**Background**

We sell servo drives, cables and motors as matched kits to builders of packaging, woodworking and small CNC machines. We need a contract maker for a 2 kW AC servo motor with an absolute encoder, 20,000 a year. It drives screws and belts in machines that are hosed down.

**Goals**

- 6.37 Nm continuous at 3000 rpm, 19.1 Nm peak, 6000 rpm maximum.
- Our drive: three-phase 380 V, up to 8 A continuous and 25 A peak.
- Rotor inertia at most 4.5 kg cm²; cogging at most 2 % of rated torque.
- Absolute position to 17 bits a turn; a battery in the cable keeps the count of turns.
- 686 N radial and 196 N axial at the shaft's tip, with 8,000 h of bearing life at 3000 rpm.
- Factory cost at most US$ 90.

**Constraints**

- Flange 100 mm square, four M8 socket screws on a 115 mm circle, heads on the motor's side; spigot 95 h7, 2.5 mm high.
- Shaft end 24 h6, 45 mm long from the mounting face, key 8 x 7 x 36, M8 thread in the end.
- Connectors on top: MIL-DTL-5015 shell 18 with four pins for power, and our ten-pin 5/8-24 for the encoder.
- At most 185 mm behind the mounting face and 105 mm above the axis; at most 6 kg.
- IP67 to IEC 60034-5, with gear oil possible at the shaft.
- Air up to 40 °C, no forced cooling. The machine offers a painted aluminium plate of 400 x 400 x 20 mm. Winding within class F, 155 °C.
- Protective earth reaches the exposed metal round the power wiring.

The maker is a mid-sized motor firm with machining, presses, winding, potting and electronics assembly. It buys from foundries, forges, extruders, moulders, sheet-metal shops, heat treaters, coaters and parts distributors.

**Design reasoning**

**What the ratings ask of the air gap**

Power is 6.37 Nm x 314 rad/s = 2.0 kW. I choose a 53 mm bore and a 70 mm stack, with ten poles and twelve coils of 32 turns. At 6.95 A the bore sees 12 x 64 x 6.95 = 5,340 A. With a 0.71 T rms field from warm magnets, a winding factor of 0.933, 69 mm of magnet and a 26.25 mm radius, that gives 6.4 Nm. With hot magnets I estimate 6.3 Nm.

The drive settles the turns. I estimate 59 V per 1000 rpm with cold magnets, so 354 V at 6000 rpm. Forty turns would make 443 V, above the 380 V supply. Twenty-four would need 9.3 A, above the drive's 8 A.

**How large the stator can be**

The M8 heads are 13 mm across on a 57.5 mm radius, so they reach in to 51.0 mm. They must pass along the body, so four corner channels have floors at 50.7 mm. With 3.7 mm of wall there and 3 mm at the flats, a 94 mm stator fits.

| Choice | Taken | Alternative, and why it loses |
|---|---|---|
| Bore | 53 mm | 60 mm: the same coils need a 62 mm stack, but inertia rises to about 5.4 kg cm² and slot depth falls from 14 to 10.5 mm |
| Winding | one coil per tooth | Distributed: about 25 mm of end turn at each end, against 9.5 and 6.1 mm, makes about 202 mm of body |
| Stator core | star of teeth in a yoke ring | One-piece core: a winding needle about 3 mm wide can't pass coils 0.7 mm apart |
| Body | flange and barrel in one | Separate front flange: one more sealed joint, and bearing and stator seats in different parts |
| Encoder | magnetic, on the shaft's end | Optical: finer, but dearer, and its disc must stay clean |

**Teeth, yoke and coils**

A tooth 7.8 mm wide collects flux from 13.9 mm of bore: 0.9 T x 13.9 / 7.8 = 1.6 T. Half of it turns each way, so the yoke needs 3.9 mm and has 4.0 mm at its thinnest slot corner. Bridges of 0.52 mm join the teeth at the bore and keep it round. They leak some flux, which is the price of winding from outside.

Each bobbin is wound on a spindle with 1.0 mm wire and pushed onto its tooth. A phase has about 0.7 ohm hot, so copper loses 3 x 6.95² x 0.7 = 101 W.

**Rotor**

Two rows of ten magnets are offset by 3 degrees. Ten poles and twelve slots cog every 6 degrees, so the rows oppose each other. At 6000 rpm a 13.3 g magnet pulls with 0.0133 x 0.0236 x 628² = 124 N. A 0.25 mm steel sleeve could hold all ten of a row at 23 MPa, even without glue.

Inertia is about 1.7 kg cm² for the core with the shaft inside it, 1.5 for the magnets and 0.6 for the rest: 3.8.

**Heat, and the stator's grip**

I estimate about 200 W of total loss. The motor's skin sheds only 0.06 m² x 12 x 80 K = 58 W, so the flange must pass the rest to the machine plate. That can shed 0.32 m² x 10 x 50 K = 160 W. I estimate 125 to 140 °C in the winding. Potting resin carries heat from the coils to the iron.

The yoke is shrunk into the housing with 0.13 mm of interference, or 0.013 to 0.147 mm within tolerance. A motor 95 K warmer gives up 94 x 10e-6 x 95 = 0.09 mm. A dry fit could therefore come loose, so the rim goes in wet with epoxy that cures at 150 °C.

**Shaft and bearings**

The bearings' centres are 107.5 mm apart, and the tip is 60.5 mm ahead of the front one.

| | Front, 6205 | Rear, 6203 |
|---|---|---|
| Radial load | 1,072 N | 386 N |
| Axial load | 150 N from the spring | 196 + 150 = 346 N |
| Equivalent load | 1,072 N | about 770 N |
| Rating | 14 kN | 9.55 kN |
| Life at 3000 rpm | 12,400 h | 10,600 h |

A 6005 in front, at about 10 kN, would last under 5,000 h. Shaft bending is 686 x 60.5 / 1,534 = 27 MPa. Even tripled for keyway and press fit, 81 MPa stays below C45's fatigue strength of about 250 MPa. The key's 3 mm of height over about 32 mm carries 1,590 N at peak torque, or 17 MPa.

The rear bearing locates the shaft, because the encoder's gap is measured from there. The front one floats against a wave spring. At 52 mm it passes the 53 mm stator bore, so the complete rotor enters from behind.

**Encoder at the hot end**

A disc magnet turns 2.5 mm from the board, and the sensor chip takes up about half of that. Its brass holder is also the nut that clamps the rear bearing. A plastic carrier slows heat from the shield to the board. A low-power counter on the board runs on the battery.

**Connectors, water and earth**

The power receptacle's solder cups reach 8.5 mm below its flange, and the wall below is 3 mm thick with the stator behind it. A 21.5 mm pedestal makes the room. Three leads run from the connection board behind the coils through a grommet; seven wires join the encoder receptacle to its board. Leads and wires are cut 40 mm longer than their path, so both receptacles lift off.

A lip seal, three O-rings and two gaskets close the motor. O-ring cords of 1.5 mm sit in 1.15 mm of depth. Outside screws end in blind holes or outside the seals. An earth screw bonds the housing; bare lands carry earth to the pedestal, and toothed washers to the receptacle.

**Materials and processes**

At 20,000 a year dies pay back. Stator and rotor sheets come from one strip, which serves the cost aim.

| Pieces | Material | Process and what it asks |
|---|---|---|
| Housing, shield, pedestal | aluminium A380 | die-cast with draft; seats machined |
| Stator, yoke, rotor sheets | M400-50A, 0.5 mm | stamped; webs no thinner than the sheet |
| Shaft | steel C45 | turned, milled, hardened at the seal, ground |
| Coils | copper | wound on open bobbins |
| Bobbins, encoder carrier | PPS-GF40 | moulded |
| Encoder cap | PA6-GF30 | moulded, one slide for the tower |
| Rotor sleeve | stainless 304 | cut from thin tube |
| Balance rings; magnet holder | 6061-T6; brass | turned |
| Bearing plate | steel C45 | stamped, hardened |
| Two circuit boards | FR4 | etched |
| Separators; label | aramid paper; PET | die-cut |
| Gaskets; grommet | FKM, NBR; silicone | die-cut; moulded |

Iron castings would bring the motor to about 6.7 kg. Magnets, bearings, seals, receptacles, resin and screws are bought.

**Assembly and service**

1. Fit bobbins and separators to the star, shrink on the yoke, solder the connection board and pot.
2. Heat the housing to 180 °C and lower the stator in along a guide pin.
3. Build and balance the rotor. Press the rear bearing, already clamped in its shield, onto the shaft by its inner ring, with the shaft's end on an anvil. The press force, estimated at up to 5.6 kN, then crosses no balls.
4. Lower rotor and shield in together and fit four screws.
5. Add encoder, cap, pedestal, power receptacle, shaft seal and key.

Bearings are changed from the rear, after which the encoder's zero must be stored again. The potted stator isn't repairable.

**Check against the brief**

| Target | Verdict |
|---|---|
| 6.37 Nm continuous | to be tested; estimate needs 7.0 A hot |
| 19.1 Nm peak | to be tested; estimate 22.2 A |
| 6000 rpm on 380 V | not shown; 354 V is back-EMF alone, and the winding's voltage drop under load has to be worked out, then tested |
| Inertia 4.5 kg cm² | met, 3.8 |
| Cogging 2 % | to be tested |
| 17 bits, turns on battery | to be tested |
| 8,000 h under shaft loads | met by calculation, 10,600 h for the weaker bearing; grease life at 110 to 130 °C to be tested |
| Flange, shaft end, connectors | met on nominal sizes; the M8 heads clear the channel floors by only 0.3 mm, from which casting tolerance, paint and knurled heads of up to 13.27 mm have still to be taken; if nothing is left, the floors go deeper |
| 185 mm long, 105 mm high | met, 167.4 and 94.4 |
| 6 kg | met, 5.3 |
| IP67 with oil | to be tested |
| Class F at 40 °C | to be tested |
| Protective earth | to be tested |
| US$ 90 | not costed; parts and labour have to be added up from quotes; one core strip, die castings and a one-piece body serve it |

Weak spots, all open: the hot stator fit relies on epoxy, whose grip after long heat must be tested. The housing is only 1.5 mm thick at the flats round the shield's pilot; the first machined castings need a leak test, and a thicker wall if they fail. The encoder's plug is rated for 105 °C, near a bearing at 110 to 130 °C; its temperature must be calculated, and a hotter-rated plug chosen if it exceeds that. No sensor watches the winding: a thermistor must be added, and the buyer asked whether the drive can read it.

design.py (build123d, millimetres) builds the pieces and their assembly, and ends with product, the parts list, where each made piece names the folder of its shop programs. Part 1 of 2:

FILE: design.py
"""2 kW AC servo motor: 100 mm flange, ten poles, twelve slots, magnetic absolute encoder.

Pieces on the motor's axis are built with z along it, measured rearward from the mounting face, and y up.
"""
import math
from functools import cache

from build123d import *


# Flange, with the pitch circle and spigot of IEC 60072 size FF115; M8 socket screws hold it
FRAME = 100
CORNER_R = 10
FLANGE_T = 10.5
SPIGOT_D, SPIGOT_H = 94.98, 2.5  # 95 h7
BOLT_CIRCLE, BOLT_HOLE = 115, 9
BOLT_ANGLES = (45, 135, 225, 315)
JACK_ANGLES = (127, 307)

# Housing
HOUSING_END = 119.4
CHANNEL = (30.8, 50.7, 1.4)  # half width between the walls, floor radius, edge chamfer; an M8 head passes along the floor
CHANNEL_BLEND, FLANGE_BLEND = 2, 0.5
SLIDE_DRAFT = 1  # on the channels' walls and the flange's back
STOCK = 0.5  # left on the castings for machining
FRONT_WALL = (1.5, 5.5)
HUB_R, HUB_CHAMFER = 29.3, 2
FLUTE_AT, FLUTE_R = 41.2, (6, 7.05)  # narrow flutes thin the eight ribs for casting; they end short of the shield's bore
RIBS, RIB_T, RIB_END = 8, 3, 18
OUTER_RIB_ANGLE = 15  # each way from a bolt hole
POCKETS = ((52.5, OUTER_RIB_ANGLE, 5.5, 27), (51, 7, 4.5, 6))  # radius, angle, diameter, depth: they core the ribs' front ends and the flange's corners
SHIELD_BORE, SHIELD_BORE_Z, SEAT_END = 97, 113, 110  # a cone leads from the shield's bore into the stator's seat
SHIELD_SCREW_R, SHIELD_SCREW_ANGLES, SHIELD_TAP_DEPTH = 52.5, (60, 150, 240, 330), 11
WINDOW, WINDOW_R, WINDOW_DRAFT, WINDOW_Z = (15, 8), 3.9, 3, 104.5  # behind the stack
PAD_D, PAD_H = 27.6, 1.8  # pilot for the pedestal
POST_D, POST_H, POST_TAP = 6.2, 5.5, 6  # they keep the receptacle's screws in blind holes, outside the seal
LAND_X, LAND_LENGTH = (16.7, 18.6), 14  # milled and left bare, they earth the pedestal
GUIDE_PIN, GUIDE_FIT, GUIDE_TIP = (4, 8), 0.02, 45.8  # under the pedestal's middle; the stator's groove slides along it
GROMMET_WALL, GROMMET_DEPTH, GROMMET_LIP = 1, 4.2, 0.5
EARTH_AT, EARTH_BOSS_D, EARTH_BOSS_H = (-7, 89), 7, 3.5  # x and z

# Seal and bearings: bore, outside, width
SEAL = (25, 40, 7)
FRONT_BEARING, FRONT_RING_D, FRONT_BEARING_Z = (25, 52, 15), 33.6, 8  # 6205
REAR_BEARING, REAR_RING_D = (17, 40, 12), 24.4  # 6203
SEAT_PLAY = 0.02  # H7 seats
FRONT_H7, REAR_H7 = (0, 0.03), (0, 0.025)  # the seats' limits to ISO 286
FRONT_K6, REAR_K6 = (0.002, 0.015), (0.001, 0.012)  # the journals' limits
SEAL_LIP_D = 36
SPRING_Z = 6
WAVE_SPRING, WAVES = (42, 51, 0.5), 4  # bore, outside, strip
SHIELD_RING_BORE, CAP_RING_BORE, PEDESTAL_RING_BORE = 94, 60, 28  # O-rings
CORD, GLAND_DEPTH, GLAND_WIDTH = 1.5, 1.15, 2

# Stator: a star of teeth takes twelve wound bobbins from outside, and a yoke ring is shrunk over it
SLOTS = 12
STATOR_D, STATOR_BORE, SHRINK_FIT = 94, 53, 0.13  # the housing gives up most of the fit when hot
YOKE_LIMITS, STATOR_JS7 = (-0.1, 0), (-0.017, 0.017)  # of the blanked rim, and of its seat
NOTCH_W, NOTCH_FLOOR = 4.6, 45.5  # takes the guide pin, and puts the leads at the window
SHEET, SHEETS, STACK_Z = 0.5, 140, 31
STACK = SHEET * SHEETS
STACK_END = STACK_Z + STACK
TOOTH_W, SHOE_BACK, SLOT_FLOOR, SLOT_MOUTH, SLOT_R = 7.8, 27.6, 41.6, 3.5, 0.3
BRIDGE = 0.52  # joins the shoes, and saturates
STAR_D, STAR_FIT, TIP_PLAY = 84.6, 0.03, 0.05  # the teeth end in recesses of the yoke
LINER, LINER_PLAY, LINER_END_PLAY, LINER_DRAFT = 0.8, 0.1, 0.2, 0.6  # the bobbin's wall, its play on the tooth, and its draft in degrees
CHEEK_GAP, INNER_CHEEK, OUTER_CHEEK = 0.15, 5.5, (9.5, 6.1)  # from the slot's middle; heights over the stack, front and rear
COPPER, WIRE, WIRE_PITCH = 1, 1.09, 1.14  # bare, over its grade 2 enamel, and from turn to turn
LAYER_STEP, CROSSOVER = 0.94, 1.28  # each layer lies in the grooves of the one below; at the front it crosses them, and stands so much higher
FIRST_TURN, FIRST_BEND, BEND_Z = (29.14, 5.43), 2.3, -0.1  # along and across the tooth; radius at its corners, and where that begins beyond the stack
LAYERS = (range(2, 19, 2), range(19, 2, -2), range(4, 19, 2), range(19, 8, -2))  # 32 turns, placed in half pitches along the tooth
SEPARATOR_T, SEPARATOR_R, SEPARATOR_OUT = 0.2, (28, 42.8), 6
BOARD_T = 1.6
LINK_BOARD = (55, 91)
LINK_BOARD_Z = STACK_END + OUTER_CHEEK[1]
COIL_HOLE, LEAD_HOLE, LEAD_D = 1.4, 1.4, 1.8
LEAD_PADS = {"U": (-5.1, 39.2), "W": (0, 39.2), "V": (5.1, 39.2)}
LEAD_Z, LEAD_BEND, LEAD_SLANT = LINK_BOARD_Z + BOARD_T + 1.3, 5.6, 40  # the leads lie behind the board, and slant forward to the window
LEAD_LEAN = 25  # U leans forward in the grommet, and passes under W to its cup
LEAD_WAY, LEAD_WAY_Y = 14, 41.8  # open through board and resin, from the rear end to the window
RESIN_FRONT, RESIN_END, RESIN_R = (23.7, 20.5), 111.8, 46.6  # its front face lies behind the hub, and further forward round it

# Rotor
POLES, SKEW = 10, 3
CORE_BORE, CORE_R = 32, 21.6
RIB_W, RIB_H = 1.2, 0.6
CORE_HOLE_D, CORE_HOLE_R = 3.5, 18.8
CORE_KEY_W, CORE_KEY_DEPTH = 5, 2
MAGNET_CROWN, MAGNET_EDGE, MAGNET_LENGTH, GLUE = 25.6, 3.6, 34.5, 0.04  # each row is 0.5 shorter than its pack
SLEEVE_D, SLEEVE_WALL = 52, 0.25  # its bore passes the crowns with 0.15 a side, which glue fills
RING_T, RING_SEAT_D, RING_FIT, RING_PLAY = 3, 31, 0.06, 0.1
RING_HOLE_D, RING_HOLE_R = 4, 20.5

# Shaft end, with a key to DIN 6885 form AB
SHAFT_D, SHAFT_OUT = 23.99, 45  # 24 h6
RELIEF = (-8, -5, 23.4)  # from, to, diameter
KEY_W, KEY_H, KEY_LENGTH, KEYWAY_DEPTH = 8, 7, 36, 4
KEYWAY_W = KEY_W - 0.03  # P9
KEY_ANGLE = 18
END_TAP_DEPTH, END_DRILL_DEPTH = 16, 21  # M8
SEAL_TRACK_D, JOURNAL_FIT = 24.96, 0.01
SHOULDER_D, RING_SEAT_END = 22, 105
TAIL_D, TAIL_PILOT_END, TAIL_THREAD_START, TAIL_END = 12, 132, 133.5, 141.5
TAIL_THREAD, TAIL_PITCH, TAIL_RELIEF_D = 8, 1, 6.4

# Rear shield
SHIELD_END, CAP_Z = 126.3, 129
SHIELD_DRAFT, SHIELD_EDGE_R = 0.15, 0.6
BOSS_R, BOSS_BLEND = 40, 3.2
PILOT_Z, PILOT_WALL, PILOT_PLAY, GROOVE_Z, SHIELD_HUB_Z = 113.5, 3.1, 0.08, 116, 115  # the pilot carries the joint's O-ring
RIM_BORE, RIM_D, RIM_END = 55, 59.9, 133
REAR_BEARING_Z = CAP_Z - REAR_BEARING[2]
PLATE_NIP = 0.15  # the outer ring stands so far proud, so that the plate clamps the narrowest bearing
SHIELD_FLOOR, SHIELD_BOSS_Z, SHIELD_TAP = 125.3, 118, 8
INNER_SCREW_R, PLATE_SCREW_ANGLES, BOARD_SCREW_ANGLES = 23, (30, 150, 270), (100, 210, 330)  # uneven, so that the board fits one way only
CAP_SCREW_R, CAP_SCREW_ANGLES = 35.5, (45, 135, 225, 315)

# Encoder
PLATE_D, PLATE_BORE, PLATE_T = 54.6, 34, 2
HOLDER_D, HOLDER_FLANGE, HOLDER_FLATS, HOLDER_END = 16, (22, 3), (14, 137), 145
DISC_D, DISC_T = 10, 3
CARRIER_Z, CARRIER_D, CARRIER_LIP, CARRIER_LEDGE = CAP_Z + PLATE_T, RIM_BORE - 0.12, 1.2, (19.4, 2)  # the ledge's inner radius and thickness
ENCODER_BOARD_D, ENCODER_BOARD_Z, BOARD_PLAY = 52, 147.5, 0.2
SOCKET_Y, SOCKET_PITCH, SOCKET_WAYS = -14, 2, 7  # Molex Micro-Latch
SOCKET, PLUG_OUT = (16, 3.65, 6), 2
HARNESS_D = 0.9

# Encoder cap
BODY_END = 167.4
FOOT_R, FOOT_END, CAP_PAD_Z = 39.8, 138.6, 139
CAP_R, CAP_WALL, CAP_EDGE_R = 30.5, 2.5, 2.5
TOWER_W, TOWER_TOP = 23.4, 47.2
TOWER_ROOM, TOWER_BOSS_R, TOWER_PILOT_DEPTH = 18.2, 2.9, 14
TOWER_Z = BODY_END - TOWER_W / 2
DIMPLE_D, GATE_D = 4, 2
PRY_NOTCH, PRY_ANGLE = (1, 6, 1), 225  # in the foot's rim: depth, width, height

# Power receptacle to MIL-DTL-5015, shell 18, insert 18-10, thread 1 1/8-18 UNEF
POWER_Z = 96
POWER_FLANGE, POWER_FLANGE_T, POWER_HOLES = 35, 3.2, 27
POWER_THREAD, POWER_PITCH, POWER_HEIGHT = 28.5, 1.41, 22.1
POWER_BARREL, POWER_MOUTH = 25.4, 23.8
POWER_PINS = {"A": (3.4, 3.4), "B": (3.4, -3.4), "C": (-3.4, -3.4), "D": (-3.4, 3.4)}  # clockwise from the key, seen on the pins
POWER_BACK, POWER_CUPS = 5.5, 8.5
PEDESTAL_FOOT, PEDESTAL_TOP, PEDESTAL_H, PEDESTAL_R, PEDESTAL_BORE = 37.6, 35.4, 21.5, 3.5, (28, 26)
GASKET_T, GASKET_SET = 1, 0.8  # free and clamped
GASKET_HOLE = 3.3
EDGE_R = 0.4  # on the top edges of the pedestal and of both receptacles' flanges

# Encoder receptacle, ten pins, thread 5/8-24 UNEF
SIGNAL_FLANGE, SIGNAL_FLANGE_T, SIGNAL_HOLES = 23, 1.5, 17
SIGNAL_THREAD, SIGNAL_PITCH, SIGNAL_HEIGHT = 15.8, 1.06, 8.2
SIGNAL_BARREL, SIGNAL_MOUTH, SIGNAL_GASKET_BORE = 14, 12.4, 14.2
SIGNAL_PINS = {1: (-2.4, 2.4), 2: (0, 2.4), 3: (2.4, 2.4), 4: (-3.6, 0), 5: (-1.2, 0), 6: (1.2, 0), 7: (3.6, 0),
               8: (-2.4, -2.4), 9: (0, -2.4), 10: (2.4, -2.4)}
SIGNAL_BACK, SIGNAL_CUPS = 7, 9.5

LABEL, LABEL_T, LABEL_CUT, LABEL_Z = (36, 20), 0.2, 3.3, 63

HALF = FRAME / 2
UP = (Align.CENTER, Align.CENTER, Align.MIN)
DOWN = (Align.CENTER, Align.CENTER, Align.MAX)


def polar(r, angles):
    return [(r * math.cos(math.radians(a)), r * math.sin(math.radians(a))) for a in angles]


def beside_bolts(r, angle):
    return polar(r, [a + side * angle for a in BOLT_ANGLES for side in (-1, 1)])


def turned_by(point, angle):
    x, y, *radius = point
    c, s = math.cos(math.radians(angle)), math.sin(math.radians(angle))
    return (x * c - y * s, x * s + y * c, *radius)


def square(pitch):
    return [(x * pitch / 2, y * pitch / 2) for x in (-1, 1) for y in (-1, 1)]


def upright(y, z, x=0):
    """A plane whose normal points up; its own y points to the shaft end."""
    return Plane((x, y, z), x_dir=(1, 0, 0), z_dir=(0, 1, 0))


def outline(corners, plane=Plane.XY):
    """A sketch through corners (u, v), or (u, v, radius) where one is rounded."""
    with BuildSketch() as sketch:
        with BuildLine():
            Polyline(*[c[:2] for c in corners], close=True)
        make_face()
        for u, v, radius in (c for c in corners if len(c) > 2):
            fillet(sketch.vertices().sort_by_distance((u, v, 0))[0], radius)
    return plane * sketch.sketch


def section(corners):
    """Half a section, (r, z), to be revolved about z."""
    return outline(corners, Plane.XZ)


def rounded_square(side, radius, plane):
    with BuildSketch(plane) as sketch:
        RectangleRounded(side, side, radius)
    return sketch.sketch


def barrel_outline(z, wall, floor, edge, half=HALF):
    """Four flats between four corner channels."""
    root = wall + (half - edge - math.sqrt(floor**2 - wall**2)) * math.tan(math.radians(SLIDE_DRAFT))
    foot, mid = math.sqrt(floor**2 - root**2), floor / math.sqrt(2)
    with BuildSketch() as channel:
        with BuildLine():
            Polyline((foot, root), (half - edge, wall), (half + 1, wall - edge - 1), (half + 1, half + 1),
                     (wall - edge - 1, half + 1), (wall, half - edge), (root, foot))
            ThreePointArc((root, foot), (mid, mid), (foot, root))
        make_face()
        fillet(channel.vertices().sort_by_distance((0, 0, 0))[:2], CHANNEL_BLEND)
    with BuildSketch(Plane.XY.offset(z)) as sketch:
        Rectangle(2 * half, 2 * half)
        with PolarLocations(0, 4):
            add(channel.sketch, mode=Mode.SUBTRACT)
    return sketch.sketch


def tapped_hole(d, pitch, thread, depth):
    """A blind tapped hole, from z = 0 down."""
    core = (d - pitch) / 2
    with BuildPart() as hole:
        revolve(section([(0, 0), (d / 2, 0), (d / 2, -thread), (core, -thread), (core, -depth), (0, -depth - 0.36 * core)]), Axis.Z)
    return hole.part


# ---------------------------------------------------------------- housing

@cache
def housing_room():
    """What the die's core forms inside the housing."""
    seat, hub_end, floor = FRONT_BEARING[1] / 2, FRONT_BEARING_Z + FRONT_BEARING[2] + STOCK, FRONT_WALL[1]
    bore, end = STATOR_D / 2, HOUSING_END + STOCK
    with BuildPart() as room:
        revolve(section([(0, SPRING_Z + STOCK), (seat - 0.9, SPRING_Z + STOCK, 0.8), (seat - 0.3, hub_end), (HUB_R - HUB_CHAMFER, hub_end),
                         (HUB_R, hub_end - HUB_CHAMFER), (HUB_R + 0.8, floor, 1.5), (bore - 1.7, floor, 1.5), (bore - 1.25, STACK_Z),
                         (bore - 0.3, SEAT_END), (SHIELD_BORE / 2 - 0.6, SHIELD_BORE_Z), (SHIELD_BORE / 2 - 0.45, end), (0, end)]), Axis.Z)
        for k in range(RIBS):
            rib = outline([(-RIB_T / 2 - 0.5, floor - 1), (RIB_T / 2 + 0.5, floor - 1), (RIB_T / 2, RIB_END), (-RIB_T / 2, RIB_END)],
                          Plane.YZ.offset(HUB_R - 1))
            extrude(Rot(0, 0, k * 360 / RIBS) * rib, bore - HUB_R + 1, mode=Mode.SUBTRACT)
        ribs = room.faces().filter_by(GeomType.PLANE).filter_by_position(Axis.Z, floor + 2, RIB_END + 0.1)
        fillet(set(ribs.edges()), 0.8)
        with Locations((0, 0, floor + 2)), Locations(*beside_bolts(FLUTE_AT, OUTER_RIB_ANGLE)):
            Cone(*FLUTE_R, end - floor - 2, align=UP)
    return room.part


@cache
def housing_window():
    """The way of the phase leads through the top wall."""
    with BuildPart() as window:
        with BuildSketch(upright(HALF + PAD_H, WINDOW_Z)):
            RectangleRounded(*WINDOW, WINDOW_R)
        extrude(amount=-8, taper=WINDOW_DRAFT)
    return window.part


def pedestal_lands():
    """Machining stock on the top flat, under two sides of the pedestal's foot."""
    with BuildPart() as lands:
        with Locations(upright(HALF, POWER_Z)), PolarLocations(sum(LAND_X) / 2, 2):
            Box(LAND_X[1] - LAND_X[0], LAND_LENGTH, STOCK, align=UP)
    return lands.part


@cache
def flange_blank():
    back = [(r, FLANGE_T + (BOLT_CIRCLE / 2 - r) * math.tan(math.radians(SLIDE_DRAFT))) for r in (FRAME, 0)]
    with BuildPart() as flange:
        extrude(rounded_square(FRAME, CORNER_R, Plane.XY.offset(-STOCK)), FLANGE_T + 2)
        revolve(section([(0, -2), (FRAME, -2), *back]), Axis.Z, mode=Mode.INTERSECT)
    return flange.part


@cache
def housing_casting():
    front, seal = -SPIGOT_H - STOCK, SEAL[1] / 2
    with BuildPart() as casting:
        add(flange_blank())
        extrude(barrel_outline(0, *CHANNEL), HOUSING_END + STOCK)
        roots = [edge for edge in casting.edges().filter_by_position(Axis.Z, FLANGE_T - 1, FLANGE_T + 1)
                 if max(abs(edge.center().X), abs(edge.center().Y)) < HALF - CHANNEL[2] and edge.center().length < BOLT_CIRCLE / 2]
        fillet(roots, FLANGE_BLEND)
        revolve(section([(0, front), (SPIGOT_D / 2 + 0.4, front), (SPIGOT_D / 2 + 0.6, -STOCK), (0, -STOCK)]), Axis.Z)
        add(housing_room(), mode=Mode.SUBTRACT)
        # Seal bore and the relief in the spigot's face
        lip, seal_end = SEAL_LIP_D / 2, SEAL[2] - SPIGOT_H - STOCK
        revolve(section([(0, front), (seal - 0.3, front), (seal - 0.7, seal_end), (lip + 0.2, seal_end), (lip, SPRING_Z + STOCK),
                         (0, SPRING_Z + STOCK)]), Axis.Z, mode=Mode.SUBTRACT)
        revolve(section([(seal + 3.5, front), (43.5, front), (42.8, FRONT_WALL[0], 1.5), (seal + 4.2, FRONT_WALL[0], 1.5)]),
                Axis.Z, mode=Mode.SUBTRACT)
        with Locations((0, 0, -STOCK)), Locations(*polar(BOLT_CIRCLE / 2, BOLT_ANGLES)):
            Cone(BOLT_HOLE / 2 - 0.3, BOLT_HOLE / 2 - 0.9, FLANGE_T + 2 * STOCK, align=UP, mode=Mode.SUBTRACT)
        for r, angle, d, depth in POCKETS:
            with Locations((0, 0, -STOCK)), Locations(*beside_bolts(r, angle)):
                Cone(d / 2, d / 2 - 0.5, depth, align=UP, mode=Mode.SUBTRACT)
        # Pilot, posts and lands for the pedestal, earth boss and lead window
        add(pedestal_lands())
        with Locations(upright(HALF, POWER_Z)):
            Cone(PAD_D / 2, PAD_D / 2 - 0.1, PAD_H, align=UP)
            with Locations(*square(POWER_HOLES)):
                Cone(POST_D / 2, POST_D / 2 - 0.15, POST_H, align=UP)
        with Locations(upright(HALF + PAD_H, EARTH_AT[1], EARTH_AT[0])):
            Cone(EARTH_BOSS_D / 2, EARTH_BOSS_D / 2 - 0.2, EARTH_BOSS_H + STOCK - PAD_H, align=UP)
        add(housing_window(), mode=Mode.SUBTRACT)
    return casting.part


# Turned faces of the housing, (r, z)
HOUSING_FACE = [(SEAL[1] / 2 - 1, -SPIGOT_H), (SPIGOT_D / 2 - 0.5, -SPIGOT_H), (SPIGOT_D / 2, 0.5 - SPIGOT_H), (SPIGOT_D / 2, 0), (HALF + 20, 0)]
SEAL_SEAT = [(SEAL[1] / 2 + 0.5, -SPIGOT_H), (SEAL[1] / 2, 1 - SPIGOT_H), (SEAL[1] / 2, SEAL[2] - SPIGOT_H), (SEAL_LIP_D / 2 - 0.5, SEAL[2] - SPIGOT_H)]
STATOR_SEAT = [(SHIELD_BORE / 2 + 0.4, HOUSING_END), (SHIELD_BORE / 2, HOUSING_END - 1), (SHIELD_BORE / 2, SHIELD_BORE_Z),
               (STATOR_D / 2, SEAT_END), (STATOR_D / 2, STACK_Z), (STATOR_D / 2 - 2.5, STACK_Z)]
HUB_END, FRONT_SEAT_R = FRONT_BEARING_Z + FRONT_BEARING[2], (FRONT_BEARING[1] + SEAT_PLAY) / 2
FRONT_SEAT = [(HUB_R + 1, HUB_END), (FRONT_SEAT_R + 0.6, HUB_END), (FRONT_SEAT_R, HUB_END - 0.6), (FRONT_SEAT_R, SPRING_Z), (SEAL_LIP_D / 2 - 0.5, SPRING_Z)]


def make_housing():
    with BuildPart() as housing:
        add(housing_casting())
        revolve(section([*HOUSING_FACE, (HALF + 20, -5), (HOUSING_FACE[0][0], -5)]), Axis.Z, mode=Mode.SUBTRACT)
        revolve(section([*SEAL_SEAT, (SEAL_SEAT[-1][0], -SPIGOT_H)]), Axis.Z, mode=Mode.SUBTRACT)
        revolve(section([*STATOR_SEAT, (STATOR_SEAT[-1][0], HOUSING_END)]), Axis.Z, mode=Mode.SUBTRACT)
        revolve(section([*FRONT_SEAT, (FRONT_SEAT[-1][0], HUB_END + 1), (HUB_R + 1, HUB_END + 1)]), Axis.Z, mode=Mode.SUBTRACT)
        split(bisect_by=Plane.XY.offset(HOUSING_END), keep=Keep.BOTTOM)
        with Locations(*polar(BOLT_CIRCLE / 2, BOLT_ANGLES)):
            Cylinder(BOLT_HOLE / 2, FLANGE_T + 1, align=UP, mode=Mode.SUBTRACT)
        with Locations(*polar(BOLT_CIRCLE / 2, JACK_ANGLES)):
            Cylinder(1.5, FLANGE_T + 1, align=UP, mode=Mode.SUBTRACT)
        with Locations((0, 0, HOUSING_END)), Locations(*polar(SHIELD_SCREW_R, SHIELD_SCREW_ANGLES)):
            add(tapped_hole(4, 0.7, SHIELD_TAP_DEPTH, SHIELD_TAP_DEPTH + 2.5), mode=Mode.SUBTRACT)
        with Locations(upright(HALF + POST_H, POWER_Z)), Locations(*square(POWER_HOLES)):
            add(tapped_hole(3, 0.5, POST_TAP, POST_TAP + 1.2), mode=Mode.SUBTRACT)
        add(pedestal_lands(), mode=Mode.SUBTRACT)
        with Locations(upright(HALF + PAD_H, POWER_Z)):
            Cylinder((GUIDE_PIN[0] - GUIDE_FIT) / 2, 7, align=DOWN, mode=Mode.SUBTRACT)
        with Locations(upright(HALF + EARTH_BOSS_H, EARTH_AT[1], EARTH_AT[0])):
            Cylinder(EARTH_BOSS_D / 2, 1, align=UP, mode=Mode.SUBTRACT)  # spot-faced and left bare
            Cylinder(1.5, 9, align=DOWN, mode=Mode.SUBTRACT)
    return housing.part


def make_lead_grommet():
    """Keeps the phase leads off the window's edges; z = 0 lies on the pedestal's pilot."""
    def window(inset, z):
        with BuildSketch(Plane.XY.offset(z)) as sketch:
            RectangleRounded(WINDOW[0] - 2 * inset, WINDOW[1] - 2 * inset, WINDOW_R - inset)
        return sketch.sketch

    slope = math.tan(math.radians(WINDOW_DRAFT))
    with BuildPart() as grommet:
        extrude(window(-GROMMET_LIP, 0), GROMMET_WALL)
        loft([window(GLUE - z * slope, z) for z in (0, -GROMMET_DEPTH)], ruled=True)
        loft([window(GROMMET_WALL + GLUE - z * slope, z) for z in (GROMMET_WALL, -GROMMET_DEPTH)], ruled=True, mode=Mode.SUBTRACT)
    return grommet.part


# ---------------------------------------------------------------- rear shield

def shield_boss():
    with BuildPart() as boss:
        revolve(section([(0, SHIELD_BOSS_Z), (3, SHIELD_BOSS_Z), (3.4, SHIELD_FLOOR - 0.3, 1), (4.8, SHIELD_FLOOR + 0.3), (0, SHIELD_FLOOR + 0.3)]), Axis.Z)
    return boss.part


@cache
def shield_casting():
    face, seat, top = HOUSING_END - STOCK, CAP_Z + STOCK, RIM_END + STOCK
    pilot, bore = SHIELD_BORE / 2, REAR_BEARING[1] / 2
    wall, floor, edge = CHANNEL
    nose, inner = PILOT_Z - STOCK, pilot - PILOT_WALL
    with BuildPart() as casting:
        loft([barrel_outline(face, *CHANNEL),
              barrel_outline(SHIELD_END, wall - SHIELD_DRAFT, floor - SHIELD_DRAFT, edge, HALF - SHIELD_DRAFT)], ruled=True)
        fillet(casting.faces().sort_by(Axis.Z)[-1].edges(), SHIELD_EDGE_R)
        revolve(section([(0, SHIELD_END - 1), (BOSS_R + 5, SHIELD_END - 1), (BOSS_R + 5, SHIELD_END), (BOSS_R + 0.3, SHIELD_END, BOSS_BLEND),
                         (BOSS_R, seat), (RIM_D / 2 + 0.6, seat), (RIM_D / 2 + 0.4, top), (RIM_BORE / 2 - 0.3, top),
                         (RIM_BORE / 2 - 0.6, seat), (0, seat)]), Axis.Z)
        # Pilot, cored web, bearing hub, bosses and ribs
        revolve(section([(0, SHIELD_HUB_Z), (bore + 4, SHIELD_HUB_Z), (bore + 4, nose), (pilot + 0.3, nose), (pilot + 0.55, face), (0, face)]), Axis.Z)
        revolve(section([(bore + 3.9, SHIELD_HUB_Z), (bore + 3.9, nose), (inner + 0.1, nose), (inner - 0.5, SHIELD_END - 3.8, 1), (BOSS_R, SHIELD_END - 3.8, 1),
                         (BOSS_R - 2.5, SHIELD_FLOOR, 1), (bore + 4.6, SHIELD_FLOOR, 1)]), Axis.Z, mode=Mode.SUBTRACT)
        with Locations(*polar(INNER_SCREW_R, PLATE_SCREW_ANGLES + BOARD_SCREW_ANGLES), *polar(CAP_SCREW_R, CAP_SCREW_ANGLES)):
            add(shield_boss())
        for angle in CAP_SCREW_ANGLES:
            rib = outline([(-1, SHIELD_BOSS_Z + 1), (1, SHIELD_BOSS_Z + 1), (1.4, SHIELD_FLOOR + 0.5), (-1.4, SHIELD_FLOOR + 0.5)],
                          Plane.YZ.offset(CAP_SCREW_R))
            extrude(Rot(0, 0, angle) * rib, pilot - 2 - CAP_SCREW_R)
        revolve(section([(0, SHIELD_HUB_Z), (bore - 3.8, SHIELD_HUB_Z), (bore - 4, REAR_BEARING_Z + STOCK), (bore - 0.8, REAR_BEARING_Z + STOCK, 0.8),
                         (bore - 0.3, seat), (0, seat)]), Axis.Z, mode=Mode.SUBTRACT)
    return casting.part


# Turned faces of the shield, (r, z)
PILOT_R, REAR_SEAT_R = (SHIELD_BORE - PILOT_PLAY) / 2, (REAR_BEARING[1] + SEAT_PLAY) / 2
SHIELD_PILOT = [(PILOT_R - PILOT_WALL - 1, PILOT_Z), (PILOT_R - 0.3, PILOT_Z), (PILOT_R, PILOT_Z + 0.5), (PILOT_R, HOUSING_END), (HALF + 12, HOUSING_END)]
GROOVE_R = SHIELD_BORE / 2 - GLAND_DEPTH
SHIELD_RIM = [(RIM_BORE / 2 - 1, RIM_END), (RIM_D / 2 - 0.5, RIM_END), (RIM_D / 2, RIM_END - 0.5), (RIM_D / 2, CAP_Z), (BOSS_R + 2, CAP_Z)]
REAR_SEAT = [(RIM_BORE / 2 + 0.4, RIM_END), (RIM_BORE / 2, RIM_END - 0.4), (RIM_BORE / 2, CAP_Z - PLATE_NIP),
             (REAR_SEAT_R + 0.4, CAP_Z - PLATE_NIP), (REAR_SEAT_R, CAP_Z - PLATE_NIP - 0.4), (REAR_SEAT_R, REAR_BEARING_Z), (REAR_SEAT_R - 4.5, REAR_BEARING_Z)]


def make_rear_shield():
    with BuildPart() as shield:
        add(shield_casting())
        revolve(section([*SHIELD_PILOT, (HALF + 12, PILOT_Z - 1), (SHIELD_PILOT[0][0], PILOT_Z - 1)]), Axis.Z, mode=Mode.SUBTRACT)
        revolve(section([(GROOVE_R, GROOVE_Z), (HALF, GROOVE_Z), (HALF, GROOVE_Z + GLAND_WIDTH), (GROOVE_R, GROOVE_Z + GLAND_WIDTH)]),
                Axis.Z, mode=Mode.SUBTRACT)
        revolve(section([*SHIELD_RIM, (BOSS_R + 2, RIM_END + 1), (SHIELD_RIM[0][0], RIM_END + 1)]), Axis.Z, mode=Mode.SUBTRACT)
        revolve(section([*REAR_SEAT, (REAR_SEAT[-1][0], RIM_END)]), Axis.Z, mode=Mode.SUBTRACT)
        with Locations((0, 0, HOUSING_END)), Locations(*polar(SHIELD_SCREW_R, SHIELD_SCREW_ANGLES)):
            Cylinder(2.25, SHIELD_END - HOUSING_END, align=UP, mode=Mode.SUBTRACT)
        with Locations((0, 0, CAP_Z)):
            with Locations(*polar(CAP_SCREW_R, CAP_SCREW_ANGLES), *polar(INNER_SCREW_R, PLATE_SCREW_ANGLES)):
                add(tapped_hole(3, 0.5, SHIELD_TAP, SHIELD_TAP + 1.2), mode=Mode.SUBTRACT)
            with Locations(*polar(INNER_SCREW_R, BOARD_SCREW_ANGLES)):
                add(tapped_hole(2.5, 0.45, SHIELD_TAP, SHIELD_TAP + 1.2), mode=Mode.SUBTRACT)
    return shield.part


def make_bearing_plate():
    """Hardened, it springs down on the rear bearing's outer ring until its rim meets the shield."""
    with BuildPart() as plate:
        with BuildSketch():
            Circle(PLATE_D / 2)
            Circle(PLATE_BORE / 2, mode=Mode.SUBTRACT)
            with Locations(*polar(INNER_SCREW_R, PLATE_SCREW_ANGLES + BOARD_SCREW_ANGLES)):
                Circle(1.7, mode=Mode.SUBTRACT)
        extrude(amount=PLATE_T)
    return plate.part


# ---------------------------------------------------------------- stator

def slot_edge(x, gap):
    """How far across its tooth a point at x may lie, to keep gap from the middle of the slot."""
    half = math.pi / SLOTS
    return x * math.tan(half) - gap / math.cos(half)


def both_sides(corners):
    """Corners on one side of the tooth on +x, and those that face them across the slot, on the next tooth."""
    return [*corners, *(turned_by((x, -y, *r), 360 / SLOTS) for x, y, *r in reversed(corners))]


def slot_corners(floor):
    """The slot between the tooth on +x and the next one, from its bridge out to floor."""
    bridge = turned_by((STATOR_BORE / 2 + BRIDGE, -SLOT_MOUTH / 2), 180 / SLOTS)
    corners = both_sides([(*bridge, SLOT_R), (SHOE_BACK, slot_edge(SHOE_BACK, SLOT_MOUTH / 2), SLOT_R), (SHOE_BACK, TOOTH_W / 2, SLOT_R), (floor, TOOTH_W / 2)])
    return [*corners[:4], (floor, slot_edge(floor, 0)), *corners[4:]]


NOTCH = [(-NOTCH_W / 2, NOTCH_FLOOR, SLOT_R), (NOTCH_W / 2, NOTCH_FLOOR, SLOT_R), (NOTCH_W / 2, STATOR_D / 2 + 1), (-NOTCH_W / 2, STATOR_D / 2 + 1)]
RECESS_W = TOOTH_W + 2 * TIP_PLAY


def make_stator_lamination():
    """The star of teeth; its slots are open outward."""
    with BuildPart() as lamination:
        with BuildSketch():
            Circle((STAR_D + STAR_FIT) / 2)
            Circle(STATOR_BORE / 2, mode=Mode.SUBTRACT)
            with PolarLocations(0, SLOTS):
                add(outline(slot_corners(STAR_D / 2 + 1)), mode=Mode.SUBTRACT)
        extrude(amount=SHEET)
    return lamination.part


def make_yoke_lamination():
    with BuildSketch() as recesses:
        with PolarLocations(0, SLOTS // 2, angular_range=180):
            Rectangle(STATOR_D, RECESS_W)
        Circle(STAR_D / 2, mode=Mode.INTERSECT)
    with BuildPart() as lamination:
        with BuildSketch():
            Circle((STATOR_D + SHRINK_FIT) / 2)
            RegularPolygon(SLOT_FLOOR, SLOTS, major_radius=False, rotation=180 / SLOTS, mode=Mode.SUBTRACT)
            add(recesses.sketch, mode=Mode.SUBTRACT)
            add(outline(NOTCH), mode=Mode.SUBTRACT)
        extrude(amount=SHEET)
    return lamination.part


BOBBIN_X, LINER_SLOPE = (SHOE_BACK + LINER_PLAY, SLOT_FLOOR - LINER_PLAY), math.tan(math.radians(LINER_DRAFT))


def round_tooth(x, half, front, rear, radius=None):
    """An outline across the tooth at x: half as wide, and so far beyond each end of the stack."""
    with BuildSketch(Plane.YZ.offset(x)) as sketch:
        with Locations((0, (STACK + rear - front) / 2)):
            Rectangle(2 * half, STACK + front + rear)
        if radius:
            fillet(sketch.vertices(), radius)
    return sketch.sketch


def cheek(x, way, front, rear):
    """A flange of the bobbin, with its back at x; it thins toward its edges, which follow the slot's middle."""
    face = x + way * LINER
    ridge = face + way * LINER_SLOPE * slot_edge(face, CHEEK_GAP)
    side = [(x, slot_edge(x, CHEEK_GAP)), (face, slot_edge(face, CHEEK_GAP))]
    with BuildPart() as flange:
        extrude(outline([*side, (ridge, 0), *((u, -v) for u, v in reversed(side))], Plane.XY.offset(-front)), STACK + front + rear, dir=(0, 0, 1))
    return flange.part


def bobbin_hole():
    """The tooth's room; it opens from the middle toward both cheeks."""
    near, far = BOBBIN_X
    draft = LINER_SLOPE * (far - near) / 2
    with BuildPart() as hole:
        loft([round_tooth(x, TOOTH_W / 2 + LINER_PLAY + more, LINER_END_PLAY + more, LINER_END_PLAY + more)
              for x, more in ((near, draft), ((near + far) / 2, 0), (far, draft))], ruled=True)
    return hole.part


def make_tooth_insulator():
    """A bobbin in one piece, without a seam between wire and iron; z = 0 is the front of the stack."""
    (near, far), radius = BOBBIN_X, FIRST_BEND - WIRE / 2
    with BuildPart() as insulator:
        extrude(round_tooth(near, FIRST_TURN[1] - WIRE / 2, BEND_Z + radius, BEND_Z + radius, radius), far - near)
        add(cheek(near, 1, INNER_CHEEK, INNER_CHEEK))
        add(cheek(far, -1, *OUTER_CHEEK))
        add(bobbin_hole(), mode=Mode.SUBTRACT)
    return insulator.part


def coil_legs():
    """Where the wire runs along the stack, in winding order: along the tooth, across it, and its layer."""
    turns = [(FIRST_TURN[0] + k * WIRE_PITCH / 2, side * (FIRST_TURN[1] + n * LAYER_STEP), n)
             for n, layer in enumerate(LAYERS) for k in layer for side in (-1, 1)]
    return [(*FIRST_TURN, 0), *turns[:-1]]


def coil_corners():
    """The wire's corners in winding order: start, end and radius. In those at the front it steps along the tooth."""
    legs, corners = coil_legs(), []
    for k, (a, b) in enumerate(zip(legs, legs[1:])):
        layer, side = (a[2] + b[2]) / 2, math.copysign(1, a[1])
        height = BEND_Z + FIRST_BEND + LAYER_STEP * layer
        top = STACK + height if k % 2 else -height - CROSSOVER * layer
        x = (a[0] + b[0]) / 2 if a[2] == b[2] else (a if a[2] % 2 else b)[0]  # it climbs to the next layer along a cheek
        first, second = (FIRST_BEND + LAYER_STEP * leg[2] for leg in (a, b))
        corners += [(Vector(*a[:2], top + side * first), Vector(x, a[1] - side * first, top), first),
                    (Vector(x, b[1] + side * second, top), Vector(*b[:2], top + side * second), second)]
    return corners


COIL_TOP = STACK + OUTER_CHEEK[1] + BOARD_T + 1
COIL_ENDS = [coil_legs()[0][:2], coil_legs()[-1][:2]]


def make_coil():
    """One bobbin's winding; z = 0 is the front of the stack, and both ends rise through the connection board."""
    here = start = Vector(*COIL_ENDS[0], COIL_TOP)
    with BuildPart() as coil:
        with BuildLine() as wire:
            for a, b, radius in coil_corners():
                heading, step = (a - here).normalized(), Vector(b.X - a.X, 0, 0)
                onward = (b - a - step) / radius - heading
                Line(here, a)
                if step.length:  # two arcs, which meet halfway
                    middle = (a + b + (heading - onward) * (math.sqrt(2 * radius**2 + step.length**2 / 2) - radius)) / 2
                    TangentArc(a, middle, tangent=heading)
                    TangentArc(b, middle, tangent=-onward)
                else:
                    TangentArc(a, b, tangent=heading)
                here = b
            Line(here, (*COIL_ENDS[1], COIL_TOP))
        with BuildSketch(Plane(start)):
            Circle(WIRE / 2)
        sweep(path=wire.wire(), clean=False)
    return coil.part


SEPARATOR = (SEPARATOR_R[1] - SEPARATOR_R[0], STACK + 2 * SEPARATOR_OUT)


def make_phase_separator():
    """Stands between the two coils of a slot."""
    with BuildPart() as separator:
        Box(*SEPARATOR, SEPARATOR_T, align=UP)
    return separator.part


def separator_places():
    """About the stator's axis, with z = 0 at the front of the stack."""
    return [Rot(0, 0, (k + 0.5) * 360 / SLOTS) * Plane.XZ.location * Pos(sum(SEPARATOR_R) / 2, STACK / 2, -SEPARATOR_T / 2) for k in range(SLOTS)]


LEAD_NOTCH = [(-LEAD_WAY / 2, LEAD_WAY_Y, 1), (LEAD_WAY / 2, LEAD_WAY_Y, 1), (LEAD_WAY / 2, HALF), (-LEAD_WAY / 2, HALF)]


def board_blank():
    with BuildSketch() as blank:
        Circle(LINK_BOARD[1] / 2)
        Circle(LINK_BOARD[0] / 2, mode=Mode.SUBTRACT)
        add(outline(LEAD_NOTCH), mode=Mode.SUBTRACT)
    return blank.sketch


def make_connection_board():
    with BuildPart() as board:
        with BuildSketch():
            add(board_blank())
            with PolarLocations(0, SLOTS), Locations(*COIL_ENDS):
                Circle(COIL_HOLE / 2, mode=Mode.SUBTRACT)
            with Locations(*LEAD_PADS.values()):
                Circle(LEAD_HOLE / 2, mode=Mode.SUBTRACT)
        extrude(amount=BOARD_T)
    return board.part


def wound_bobbin():
    """The room that a bobbin takes with its coil, layer by layer."""
    (near, far), skin = BOBBIN_X, WIRE / 2 + 0.02
    with BuildPart() as room:
        for n, layer in enumerate(LAYERS):
            start = max(FIRST_TURN[0] + (min(layer) - 1) * WIRE_PITCH / 2 - skin, near) if n else near
            radius = FIRST_BEND + n * LAYER_STEP + skin
            extrude(round_tooth(start, FIRST_TURN[1] + n * LAYER_STEP + skin, BEND_Z + n * CROSSOVER + radius, BEND_Z + radius, radius), far - start)
        add(cheek(near, 1, INNER_CHEEK, INNER_CHEEK))
        add(cheek(far, -1, *OUTER_CHEEK))
        with Locations((0, 0, STACK)), Locations(*COIL_ENDS):
            Cylinder(COIL_HOLE / 2, COIL_TOP - STACK, align=UP)
    return room.part


def make_stator_resin():
    """Cast under vacuum round a mandrel, it fills the slots and encloses end turns and board. What soaks between the turns isn't drawn."""
    bore, (behind, beside), nose = STATOR_BORE / 2, RESIN_FRONT, STATOR_D / 2 - 1.7
    with BuildPart() as resin:
        revolve(section([(bore, STACK_Z), (bore, behind), (HUB_R - 1.5, behind), (HUB_R + 1.7, beside), (nose - 1, beside, 1), (nose, STACK_Z)]), Axis.Z)
        revolve(section([(bore, STACK_END), (bore, RESIN_END), (RESIN_R - 0.2, RESIN_END, 0.5), (RESIN_R, STACK_END)]), Axis.Z)
        with BuildSketch(Plane.XY.offset(STACK_Z)):
            with PolarLocations(0, SLOTS):
                add(outline(slot_corners(SLOT_FLOOR)))
        extrude(amount=STACK)
        with Locations((0, 0, STACK_Z)):
            with PolarLocations(0, SLOTS):
                add(wound_bobbin(), mode=Mode.SUBTRACT)
            with Locations(*separator_places()):
                add(make_phase_separator(), mode=Mode.SUBTRACT)
        extrude(Pos(0, 0, LINK_BOARD_Z) * board_blank(), BOARD_T, mode=Mode.SUBTRACT)
        extrude(outline(LEAD_NOTCH, Plane.XY.offset(STACK_END)), RESIN_END - STACK_END, dir=(0, 0, 1), mode=Mode.SUBTRACT)
        with Locations(*[upright(y - LEAD_D / 2, LEAD_Z, x) for x, y in LEAD_PADS.values()]):
            Cylinder(LEAD_D / 2 + 0.3, 2 * LEAD_D, align=UP, mode=Mode.SUBTRACT)  # it grips the leads' roots
    return resin.part


# ---------------------------------------------------------------- rotor

CORE_SEAT_D, CORE_SEAT_END = CORE_BORE - GLUE, STACK_END - 2  # shorter than the core, so that the rear ring always clamps it
FRONT_JOURNAL_D, REAR_JOURNAL_D = FRONT_BEARING[0] + JOURNAL_FIT, REAR_BEARING[0] + JOURNAL_FIT
JOURNAL_START, JOURNAL_END = FRONT_BEARING_Z - 1, CAP_Z - 0.3
SHAFT_FRONT = [(SHAFT_D / 2 - 0.8, -SHAFT_OUT), (SHAFT_D / 2, 0.8 - SHAFT_OUT), (SHAFT_D / 2, RELIEF[0]), (RELIEF[2] / 2, RELIEF[0] + 1),
               (RELIEF[2] / 2, RELIEF[1] - 0.8), (SEAL_TRACK_D / 2, RELIEF[1] + 0.7), (SEAL_TRACK_D / 2, JOURNAL_START - 0.5),
               (FRONT_JOURNAL_D / 2, JOURNAL_START), (FRONT_JOURNAL_D / 2, HUB_END), (RING_SEAT_D / 2 - 0.4, HUB_END),
               (RING_SEAT_D / 2, HUB_END + 1), (RING_SEAT_D / 2, STACK_Z), (CORE_SEAT_D / 2, STACK_Z)]
SHAFT_REAR = [(TAIL_THREAD / 2 - 0.7, TAIL_END), (TAIL_THREAD / 2, TAIL_END - 0.7), (TAIL_THREAD / 2, TAIL_THREAD_START),
              (TAIL_RELIEF_D / 2, TAIL_THREAD_START), (TAIL_RELIEF_D / 2, TAIL_PILOT_END), (TAIL_D / 2 - 0.4, TAIL_PILOT_END),
              (TAIL_D / 2 - 0.01, TAIL_PILOT_END - 0.4), (TAIL_D / 2 - 0.01, JOURNAL_END), (REAR_JOURNAL_D / 2 - 0.5, JOURNAL_END),
              (REAR_JOURNAL_D / 2, JOURNAL_END - 1), (REAR_JOURNAL_D / 2, REAR_BEARING_Z), (SHOULDER_D / 2, REAR_BEARING_Z),
              (SHOULDER_D / 2, RING_SEAT_END), (RING_SEAT_D / 2 - 0.4, RING_SEAT_END), (RING_SEAT_D / 2, RING_SEAT_END - 1),
              (RING_SEAT_D / 2, CORE_SEAT_END + 1), (CORE_SEAT_D / 2, CORE_SEAT_END)]
CORE_KEYWAY_START = STACK_Z - CORE_KEY_W / 2


def make_shaft():
    with BuildPart() as shaft:
        revolve(section([(0, -SHAFT_OUT), *SHAFT_FRONT, *reversed(SHAFT_REAR), (0, TAIL_END)]), Axis.Z)
        for floor, width, start, end in ((SHAFT_D / 2 - KEYWAY_DEPTH, KEYWAY_W, -SHAFT_OUT - KEY_W, KEY_LENGTH - SHAFT_OUT),
                                         (CORE_BORE / 2 - CORE_KEY_DEPTH, CORE_KEY_W, CORE_KEYWAY_START, RING_SEAT_END + CORE_KEY_W)):
            with BuildSketch(Plane((floor, 0, (start + end) / 2), x_dir=(0, 0, 1), z_dir=(1, 0, 0))):
                SlotOverall(end - start, width)
            extrude(amount=KEY_H, mode=Mode.SUBTRACT)
        with Locations(Location((0, 0, -SHAFT_OUT), (180, 0, 0))):
            add(tapped_hole(8, 1.2, END_TAP_DEPTH, END_DRILL_DEPTH), mode=Mode.SUBTRACT)
            Cone(4, 4.6, 0.6, align=DOWN, mode=Mode.SUBTRACT)
        with Locations((0, 0, TAIL_END)):
            Cone(0, 1.5, 2.6, align=DOWN, mode=Mode.SUBTRACT)  # centre hole
    return shaft.part


def make_key():
    with BuildPart() as key:
        with BuildSketch():
            with Locations((KEY_LENGTH - KEY_W / 2, 0)):
                Circle(KEY_W / 2)
            Rectangle(KEY_LENGTH - KEY_W / 2, KEY_W, align=(Align.MIN, Align.CENTER))
        extrude(amount=KEY_H)
        chamfer(key.faces().sort_by(Axis.Z)[-1].edges(), 0.3)
        with Locations((KEY_LENGTH / 3, 0)):
            Hole(1.5)  # M3 jacking thread
    return key.part


POLE_ANGLES = [SKEW / 2 + k * 360 / POLES for k in range(POLES)]
RIB_ANGLES = [a + 180 / POLES for a in POLE_ANGLES]
TAB_W, TAB_TIP = CORE_KEY_W - 0.06, CORE_BORE / 2 - CORE_KEY_DEPTH + 0.3


def make_rotor_lamination():
    """The key tab lies half the skew off a pole, so that the second pack is the first one turned over."""
    with BuildPart() as lamination:
        with BuildSketch():
            Circle(CORE_R)
            with PolarLocations(CORE_R, POLES, RIB_ANGLES[0]):
                Rectangle(2 * RIB_H, RIB_W)
            Circle(CORE_BORE / 2, mode=Mode.SUBTRACT)
            with Locations((TAB_TIP, 0)):
                Rectangle(CORE_KEY_DEPTH, TAB_W, align=(Align.MIN, Align.CENTER))
            with Locations(*polar(CORE_HOLE_R, POLE_ANGLES)):
                Circle(CORE_HOLE_D / 2, mode=Mode.SUBTRACT)
        extrude(amount=SHEET)
    return lamination.part


def make_rotor_magnet():
    """A crowned arc: its edges are thinner than its middle, for a sine-shaped field."""
    seat = CORE_R + GLUE
    half = 180 / POLES - math.degrees((RIB_W / 2 + 0.08) / seat)
    inner, outer = polar(seat, (-half, half)), polar(seat + MAGNET_EDGE, (-half, half))
    with BuildPart() as magnet:
        with BuildSketch():
            with BuildLine():
                ThreePointArc(inner[0], (seat, 0), inner[1])
                Line(inner[1], outer[1])
                ThreePointArc(outer[1], (MAGNET_CROWN, 0), outer[0])
                Line(outer[0], inner[0])
            make_face()
        extrude(amount=MAGNET_LENGTH)
    return magnet.part


SLEEVE_LENGTH, RING_D, RING_BORE = STACK + 2 * RING_T - 1, SLEEVE_D - 2 * SLEEVE_WALL - RING_PLAY, RING_SEAT_D - RING_FIT


def make_rotor_sleeve():
    with BuildPart() as sleeve:
        with BuildSketch():
            Circle(SLEEVE_D / 2)
            Circle(SLEEVE_D / 2 - SLEEVE_WALL, mode=Mode.SUBTRACT)
        extrude(amount=SLEEVE_LENGTH)
    return sleeve.part


def make_balance_ring():
    """Pressed on from its own end of the shaft, one to the shoulder and one onto the core; it leads the sleeve on, and its holes take the balancing putty."""
    with BuildPart() as ring:
        with BuildSketch():
            Circle(RING_D / 2)
            Circle(RING_BORE / 2, mode=Mode.SUBTRACT)
        extrude(amount=RING_T)
        chamfer(ring.edges().filter_by(GeomType.CIRCLE), 0.4)
        with PolarLocations(RING_HOLE_R, POLES):
            Hole(RING_HOLE_D / 2)
    return ring.part


# ---------------------------------------------------------------- encoder

DISC_Z, DISC_SEAT_R = HOLDER_END - DISC_T, (DISC_D + GLUE) / 2
HOLDER_OUTSIDE = [(HOLDER_D / 2 - 0.5, HOLDER_END), (HOLDER_D / 2, HOLDER_END - 0.5), (HOLDER_D / 2, CAP_Z + HOLDER_FLANGE[1] + 2),
                  (HOLDER_FLANGE[0] / 2, CAP_Z + HOLDER_FLANGE[1]), (HOLDER_FLANGE[0] / 2, CAP_Z)]
HOLDER_PILOT = [(TAIL_D / 2 + 0.4, CAP_Z), (TAIL_D / 2 + 0.01, CAP_Z + 0.4), (TAIL_D / 2 + 0.01, TAIL_PILOT_END + 0.5), (TAIL_THREAD / 2, TAIL_PILOT_END + 0.5)]

HOLDER_POCKET = [(DISC_SEAT_R + 0.3, HOLDER_END), (DISC_SEAT_R, HOLDER_END - 0.3), (DISC_SEAT_R, DISC_Z), (TAIL_THREAD / 2, DISC_Z)]


def make_magnet_holder():
    """Carries the encoder's magnet, and is the nut that clamps the rear bearing's inner ring."""
    with BuildPart() as holder:
        revolve(section([*HOLDER_OUTSIDE, *HOLDER_PILOT, *reversed(HOLDER_POCKET)]), Axis.Z)
        with Locations((0, 0, HOLDER_FLATS[1])), PolarLocations(HOLDER_FLATS[0] / 2, 2):
            Box(3, HOLDER_D, HOLDER_END - HOLDER_FLATS[1], align=(Align.MIN, Align.CENTER, Align.MIN), mode=Mode.SUBTRACT)
    return holder.part


CARRIER_END, CARRIER_LEAD_IN, CARRIER_TAPER = ENCODER_BOARD_Z + CARRIER_LIP, 0.3, 0.25
GATE_FLAT = CARRIER_D / 2 - 0.25  # keeps the gate's scar off the pilot


def make_encoder_carrier():
    """Of plastic, so that little of the shield's heat reaches the board; it sits in the shield's rim, and the board in its lip."""
    r, seat, ledge = CARRIER_D / 2, (ENCODER_BOARD_D + BOARD_PLAY) / 2, CARRIER_LEDGE[0]
    under = ENCODER_BOARD_Z - CARRIER_LEDGE[1]
    with BuildPart() as carrier:
        revolve(section([(r - CARRIER_LEAD_IN, CARRIER_Z), (r, CARRIER_Z + CARRIER_LEAD_IN), (r - CARRIER_TAPER, CARRIER_END),
                         (seat + CARRIER_LEAD_IN, CARRIER_END), (seat, CARRIER_END - CARRIER_LEAD_IN), (seat, ENCODER_BOARD_Z),
                         (ledge, ENCODER_BOARD_Z), (ledge + 0.1, under), (r - 1.8, under, 0.8), (r - 1.4, CARRIER_Z)]), Axis.Z)
        flat = outline([(-GATE_FLAT, CARRIER_Z), (CARRIER_TAPER - GATE_FLAT, CARRIER_END), (-r - 1, CARRIER_END), (-r - 1, CARRIER_Z)], Plane.YZ)
        extrude(flat, r, both=True, mode=Mode.SUBTRACT)
        with Locations((0, 0, CARRIER_Z)):
            with Locations(*polar(INNER_SCREW_R + 0.4, BOARD_SCREW_ANGLES)):
                Cone(3.1, 3.4, under + 0.5 - CARRIER_Z, align=UP)
            with Locations(*polar(INNER_SCREW_R, BOARD_SCREW_ANGLES)):
                Cone(1.6, 1.4, ENCODER_BOARD_Z - CARRIER_Z, align=UP, mode=Mode.SUBTRACT)
    return carrier.part


SOCKET_PINS = [(k - (SOCKET_WAYS - 1) / 2) * SOCKET_PITCH for k in range(SOCKET_WAYS)]
BOARD_HOLES = [(-x, y) for x, y in polar(INNER_SCREW_R, BOARD_SCREW_ANGLES)]  # the board lies face down


def make_encoder_board():
    """Its top carries the sensor and faces the magnet."""
    with BuildPart() as board:
        with BuildSketch():
            Circle(ENCODER_BOARD_D / 2)
            with Locations(*BOARD_HOLES):
                Circle(1.35, mode=Mode.SUBTRACT)
            with Locations(*[(x, SOCKET_Y) for x in SOCKET_PINS]):
                Circle(0.4, mode=Mode.SUBTRACT)
        extrude(amount=BOARD_T)
    return board.part


def make_harness_socket():
    length, width, height = SOCKET
    with BuildPart() as socket:
        Box(length, width, height, align=UP)
        with Locations((0, 0, 1.5)):
            Box(length - 1.1, width - 1.1, height, align=UP, mode=Mode.SUBTRACT)
            with Locations((0, width / 2, 0)):
                Box(length - 7, 2, height, align=UP, mode=Mode.SUBTRACT)  # keyway
        with Locations(*[(x, 0) for x in SOCKET_PINS]):
            Box(0.5, 0.5, BOARD_T + 1.2, align=DOWN)
    return socket.part


def make_harness_plug():
    length, width, height = SOCKET
    with BuildPart() as plug:
        Box(length - 1.08, width - 1.08, height - 1.5, align=UP)
        with Locations((0, width / 2 - 0.5, 0)):
            Box(length - 7.2, 1, height - 1.5, align=UP)  # key
        with Locations((0, 0, height - 1.5)):
            Box(length, width, PLUG_OUT, align=UP)
            with Locations(*[(x, 0, PLUG_OUT) for x in SOCKET_PINS]):
                Box(1.3, 1.5, 1, align=DOWN, mode=Mode.SUBTRACT)
    return plug.part


# ---------------------------------------------------------------- cap, pedestal and receptacles

CAP_INSIDE = [(0, BODY_END - CAP_WALL), (CAP_R - CAP_WALL - 0.5, BODY_END - CAP_WALL, 1), (CAP_R - CAP_WALL, FOOT_END - CAP_WALL - 0.3, 0.6),
              (RIM_D / 2 + 0.02, FOOT_END - CAP_WALL - 0.3, 0.6), (RIM_D / 2 + 0.1, CAP_Z + GLAND_DEPTH),
              (RIM_D / 2 + GLAND_WIDTH, CAP_Z + GLAND_DEPTH), (RIM_D / 2 + GLAND_WIDTH + 0.1, CAP_Z), (0, CAP_Z)]


def tower_room():
    with BuildPart() as room:
        for y, draft in ((TOWER_TOP, 0), (CAP_R - 7, 0.25)):
            with BuildSketch(upright(y, TOWER_Z)):
                Rectangle(TOWER_ROOM - 2 * draft, TOWER_ROOM - 2 * draft)
                with Locations(*square(SIGNAL_HOLES)):
                    Circle(TOWER_BOSS_R + draft, mode=Mode.SUBTRACT)
        loft(ruled=True)
    return room.part


def pry_notch():
    depth, width, height = PRY_NOTCH
    with BuildPart() as notch:
        with Locations((0, 0, CAP_Z)), PolarLocations(FOOT_R, 1, PRY_ANGLE):
            Box(2 * depth, width, height, align=UP)
    return notch.part


def make_encoder_cap():
    under = FOOT_END - CAP_WALL - 0.4
    with BuildPart() as cap:
        revolve(section([(0, CAP_Z), (FOOT_R, CAP_Z), (FOOT_R - 0.2, FOOT_END - 0.5, 0.6), (CAP_R, FOOT_END, 0.6),
                         (CAP_R - 0.5, BODY_END, CAP_EDGE_R), (0, BODY_END)]), Axis.Z)
        loft([rounded_square(TOWER_W + 0.5, CAP_EDGE_R, upright(CAP_R - 8, TOWER_Z - 0.25)),
              rounded_square(TOWER_W, CAP_EDGE_R, upright(TOWER_TOP, TOWER_Z))], ruled=True)
        # Hollow, with the O-ring's step, a cored foot and the harness's way up the tower
        revolve(section(CAP_INSIDE), Axis.Z, mode=Mode.SUBTRACT)
        revolve(section([(FOOT_R - 6.4, CAP_Z), (FOOT_R - CAP_WALL, CAP_Z), (FOOT_R - CAP_WALL - 0.2, under, 0.6), (FOOT_R - 6.2, under, 0.6)]),
                Axis.Z, mode=Mode.SUBTRACT)
        add(tower_room(), mode=Mode.SUBTRACT)
        with Locations(upright(TOWER_TOP, TOWER_Z)), Locations(*square(SIGNAL_HOLES)):
            Cone(1.05, 1.2, TOWER_PILOT_DEPTH, align=DOWN, mode=Mode.SUBTRACT)
        with Locations(*polar(CAP_SCREW_R, CAP_SCREW_ANGLES)):
            with Locations((0, 0, CAP_Z)):
                Cone(3.2, 3.35, under + 0.5 - CAP_Z, align=UP)
            with Locations((0, 0, CAP_PAD_Z)):
                Cone(3.65, 3.55, 1.5, align=DOWN)
            with Locations((0, 0, CAP_Z)):
                Cone(1.85, 1.7, CAP_PAD_Z - CAP_Z, align=UP, mode=Mode.SUBTRACT)
        revolve(section([(GATE_D / 2, BODY_END), (GATE_D / 2 + 0.1, BODY_END - 0.5), (DIMPLE_D / 2 - 0.3, BODY_END - 0.5), (DIMPLE_D / 2, BODY_END)]),
                Axis.Z, mode=Mode.SUBTRACT)
        add(pry_notch(), mode=Mode.SUBTRACT)
    return cap.part


@cache
def pedestal_casting():
    middle, foot = PEDESTAL_H / 2, Plane.XY.offset(-STOCK)
    with BuildPart() as casting:
        loft([rounded_square(PEDESTAL_FOOT, PEDESTAL_R + 0.8, foot), rounded_square(PEDESTAL_TOP, PEDESTAL_R, Plane.XY.offset(PEDESTAL_H))], ruled=True)
        fillet(casting.faces().sort_by(Axis.Z)[-1].edges(), EDGE_R)
        # O-ring's step, bore, sockets for the housing's posts and screw holes
        step = PEDESTAL_RING_BORE / 2 + GLAND_WIDTH
        with Locations(foot):
            Cone(step + 0.3, step + 0.2, GLAND_DEPTH + STOCK, align=UP, mode=Mode.SUBTRACT)
            with Locations(*square(POWER_HOLES)):
                Cone(POST_D / 2 + 0.3, POST_D / 2 + 0.1, POST_H + 2 * STOCK, align=UP, mode=Mode.SUBTRACT)
        Cone(PEDESTAL_BORE[0] / 2, PEDESTAL_BORE[1] / 2, PEDESTAL_H, align=UP, mode=Mode.SUBTRACT)
        with Locations((0, 0, middle)), Locations(*square(POWER_HOLES)):
            Cone(2.2, 1.65, middle, align=DOWN, mode=Mode.SUBTRACT)
            Cone(1.65, 2.2, middle, align=UP, mode=Mode.SUBTRACT)
    return casting.part


def make_pedestal():
    """Its foot is faced and left bare, and stands on the housing's bare lands."""
    with BuildPart() as pedestal:
        add(pedestal_casting())
        split(bisect_by=Plane.XY, keep=Keep.TOP)
    return pedestal.part


def gasket(side, radius, bore, holes):
    with BuildPart() as sheet:
        with BuildSketch():
            RectangleRounded(side, side, radius)
            Circle(bore / 2, mode=Mode.SUBTRACT)
            with Locations(*square(holes)):
                Circle(GASKET_HOLE / 2, mode=Mode.SUBTRACT)
        extrude(amount=GASKET_T)
    return sheet.part


def make_power_gasket():
    return gasket(POWER_FLANGE, 3, PEDESTAL_BORE[1], POWER_HOLES)


def make_encoder_gasket():
    return gasket(SIGNAL_FLANGE, 2.5, SIGNAL_GASKET_BORE, SIGNAL_HOLES)
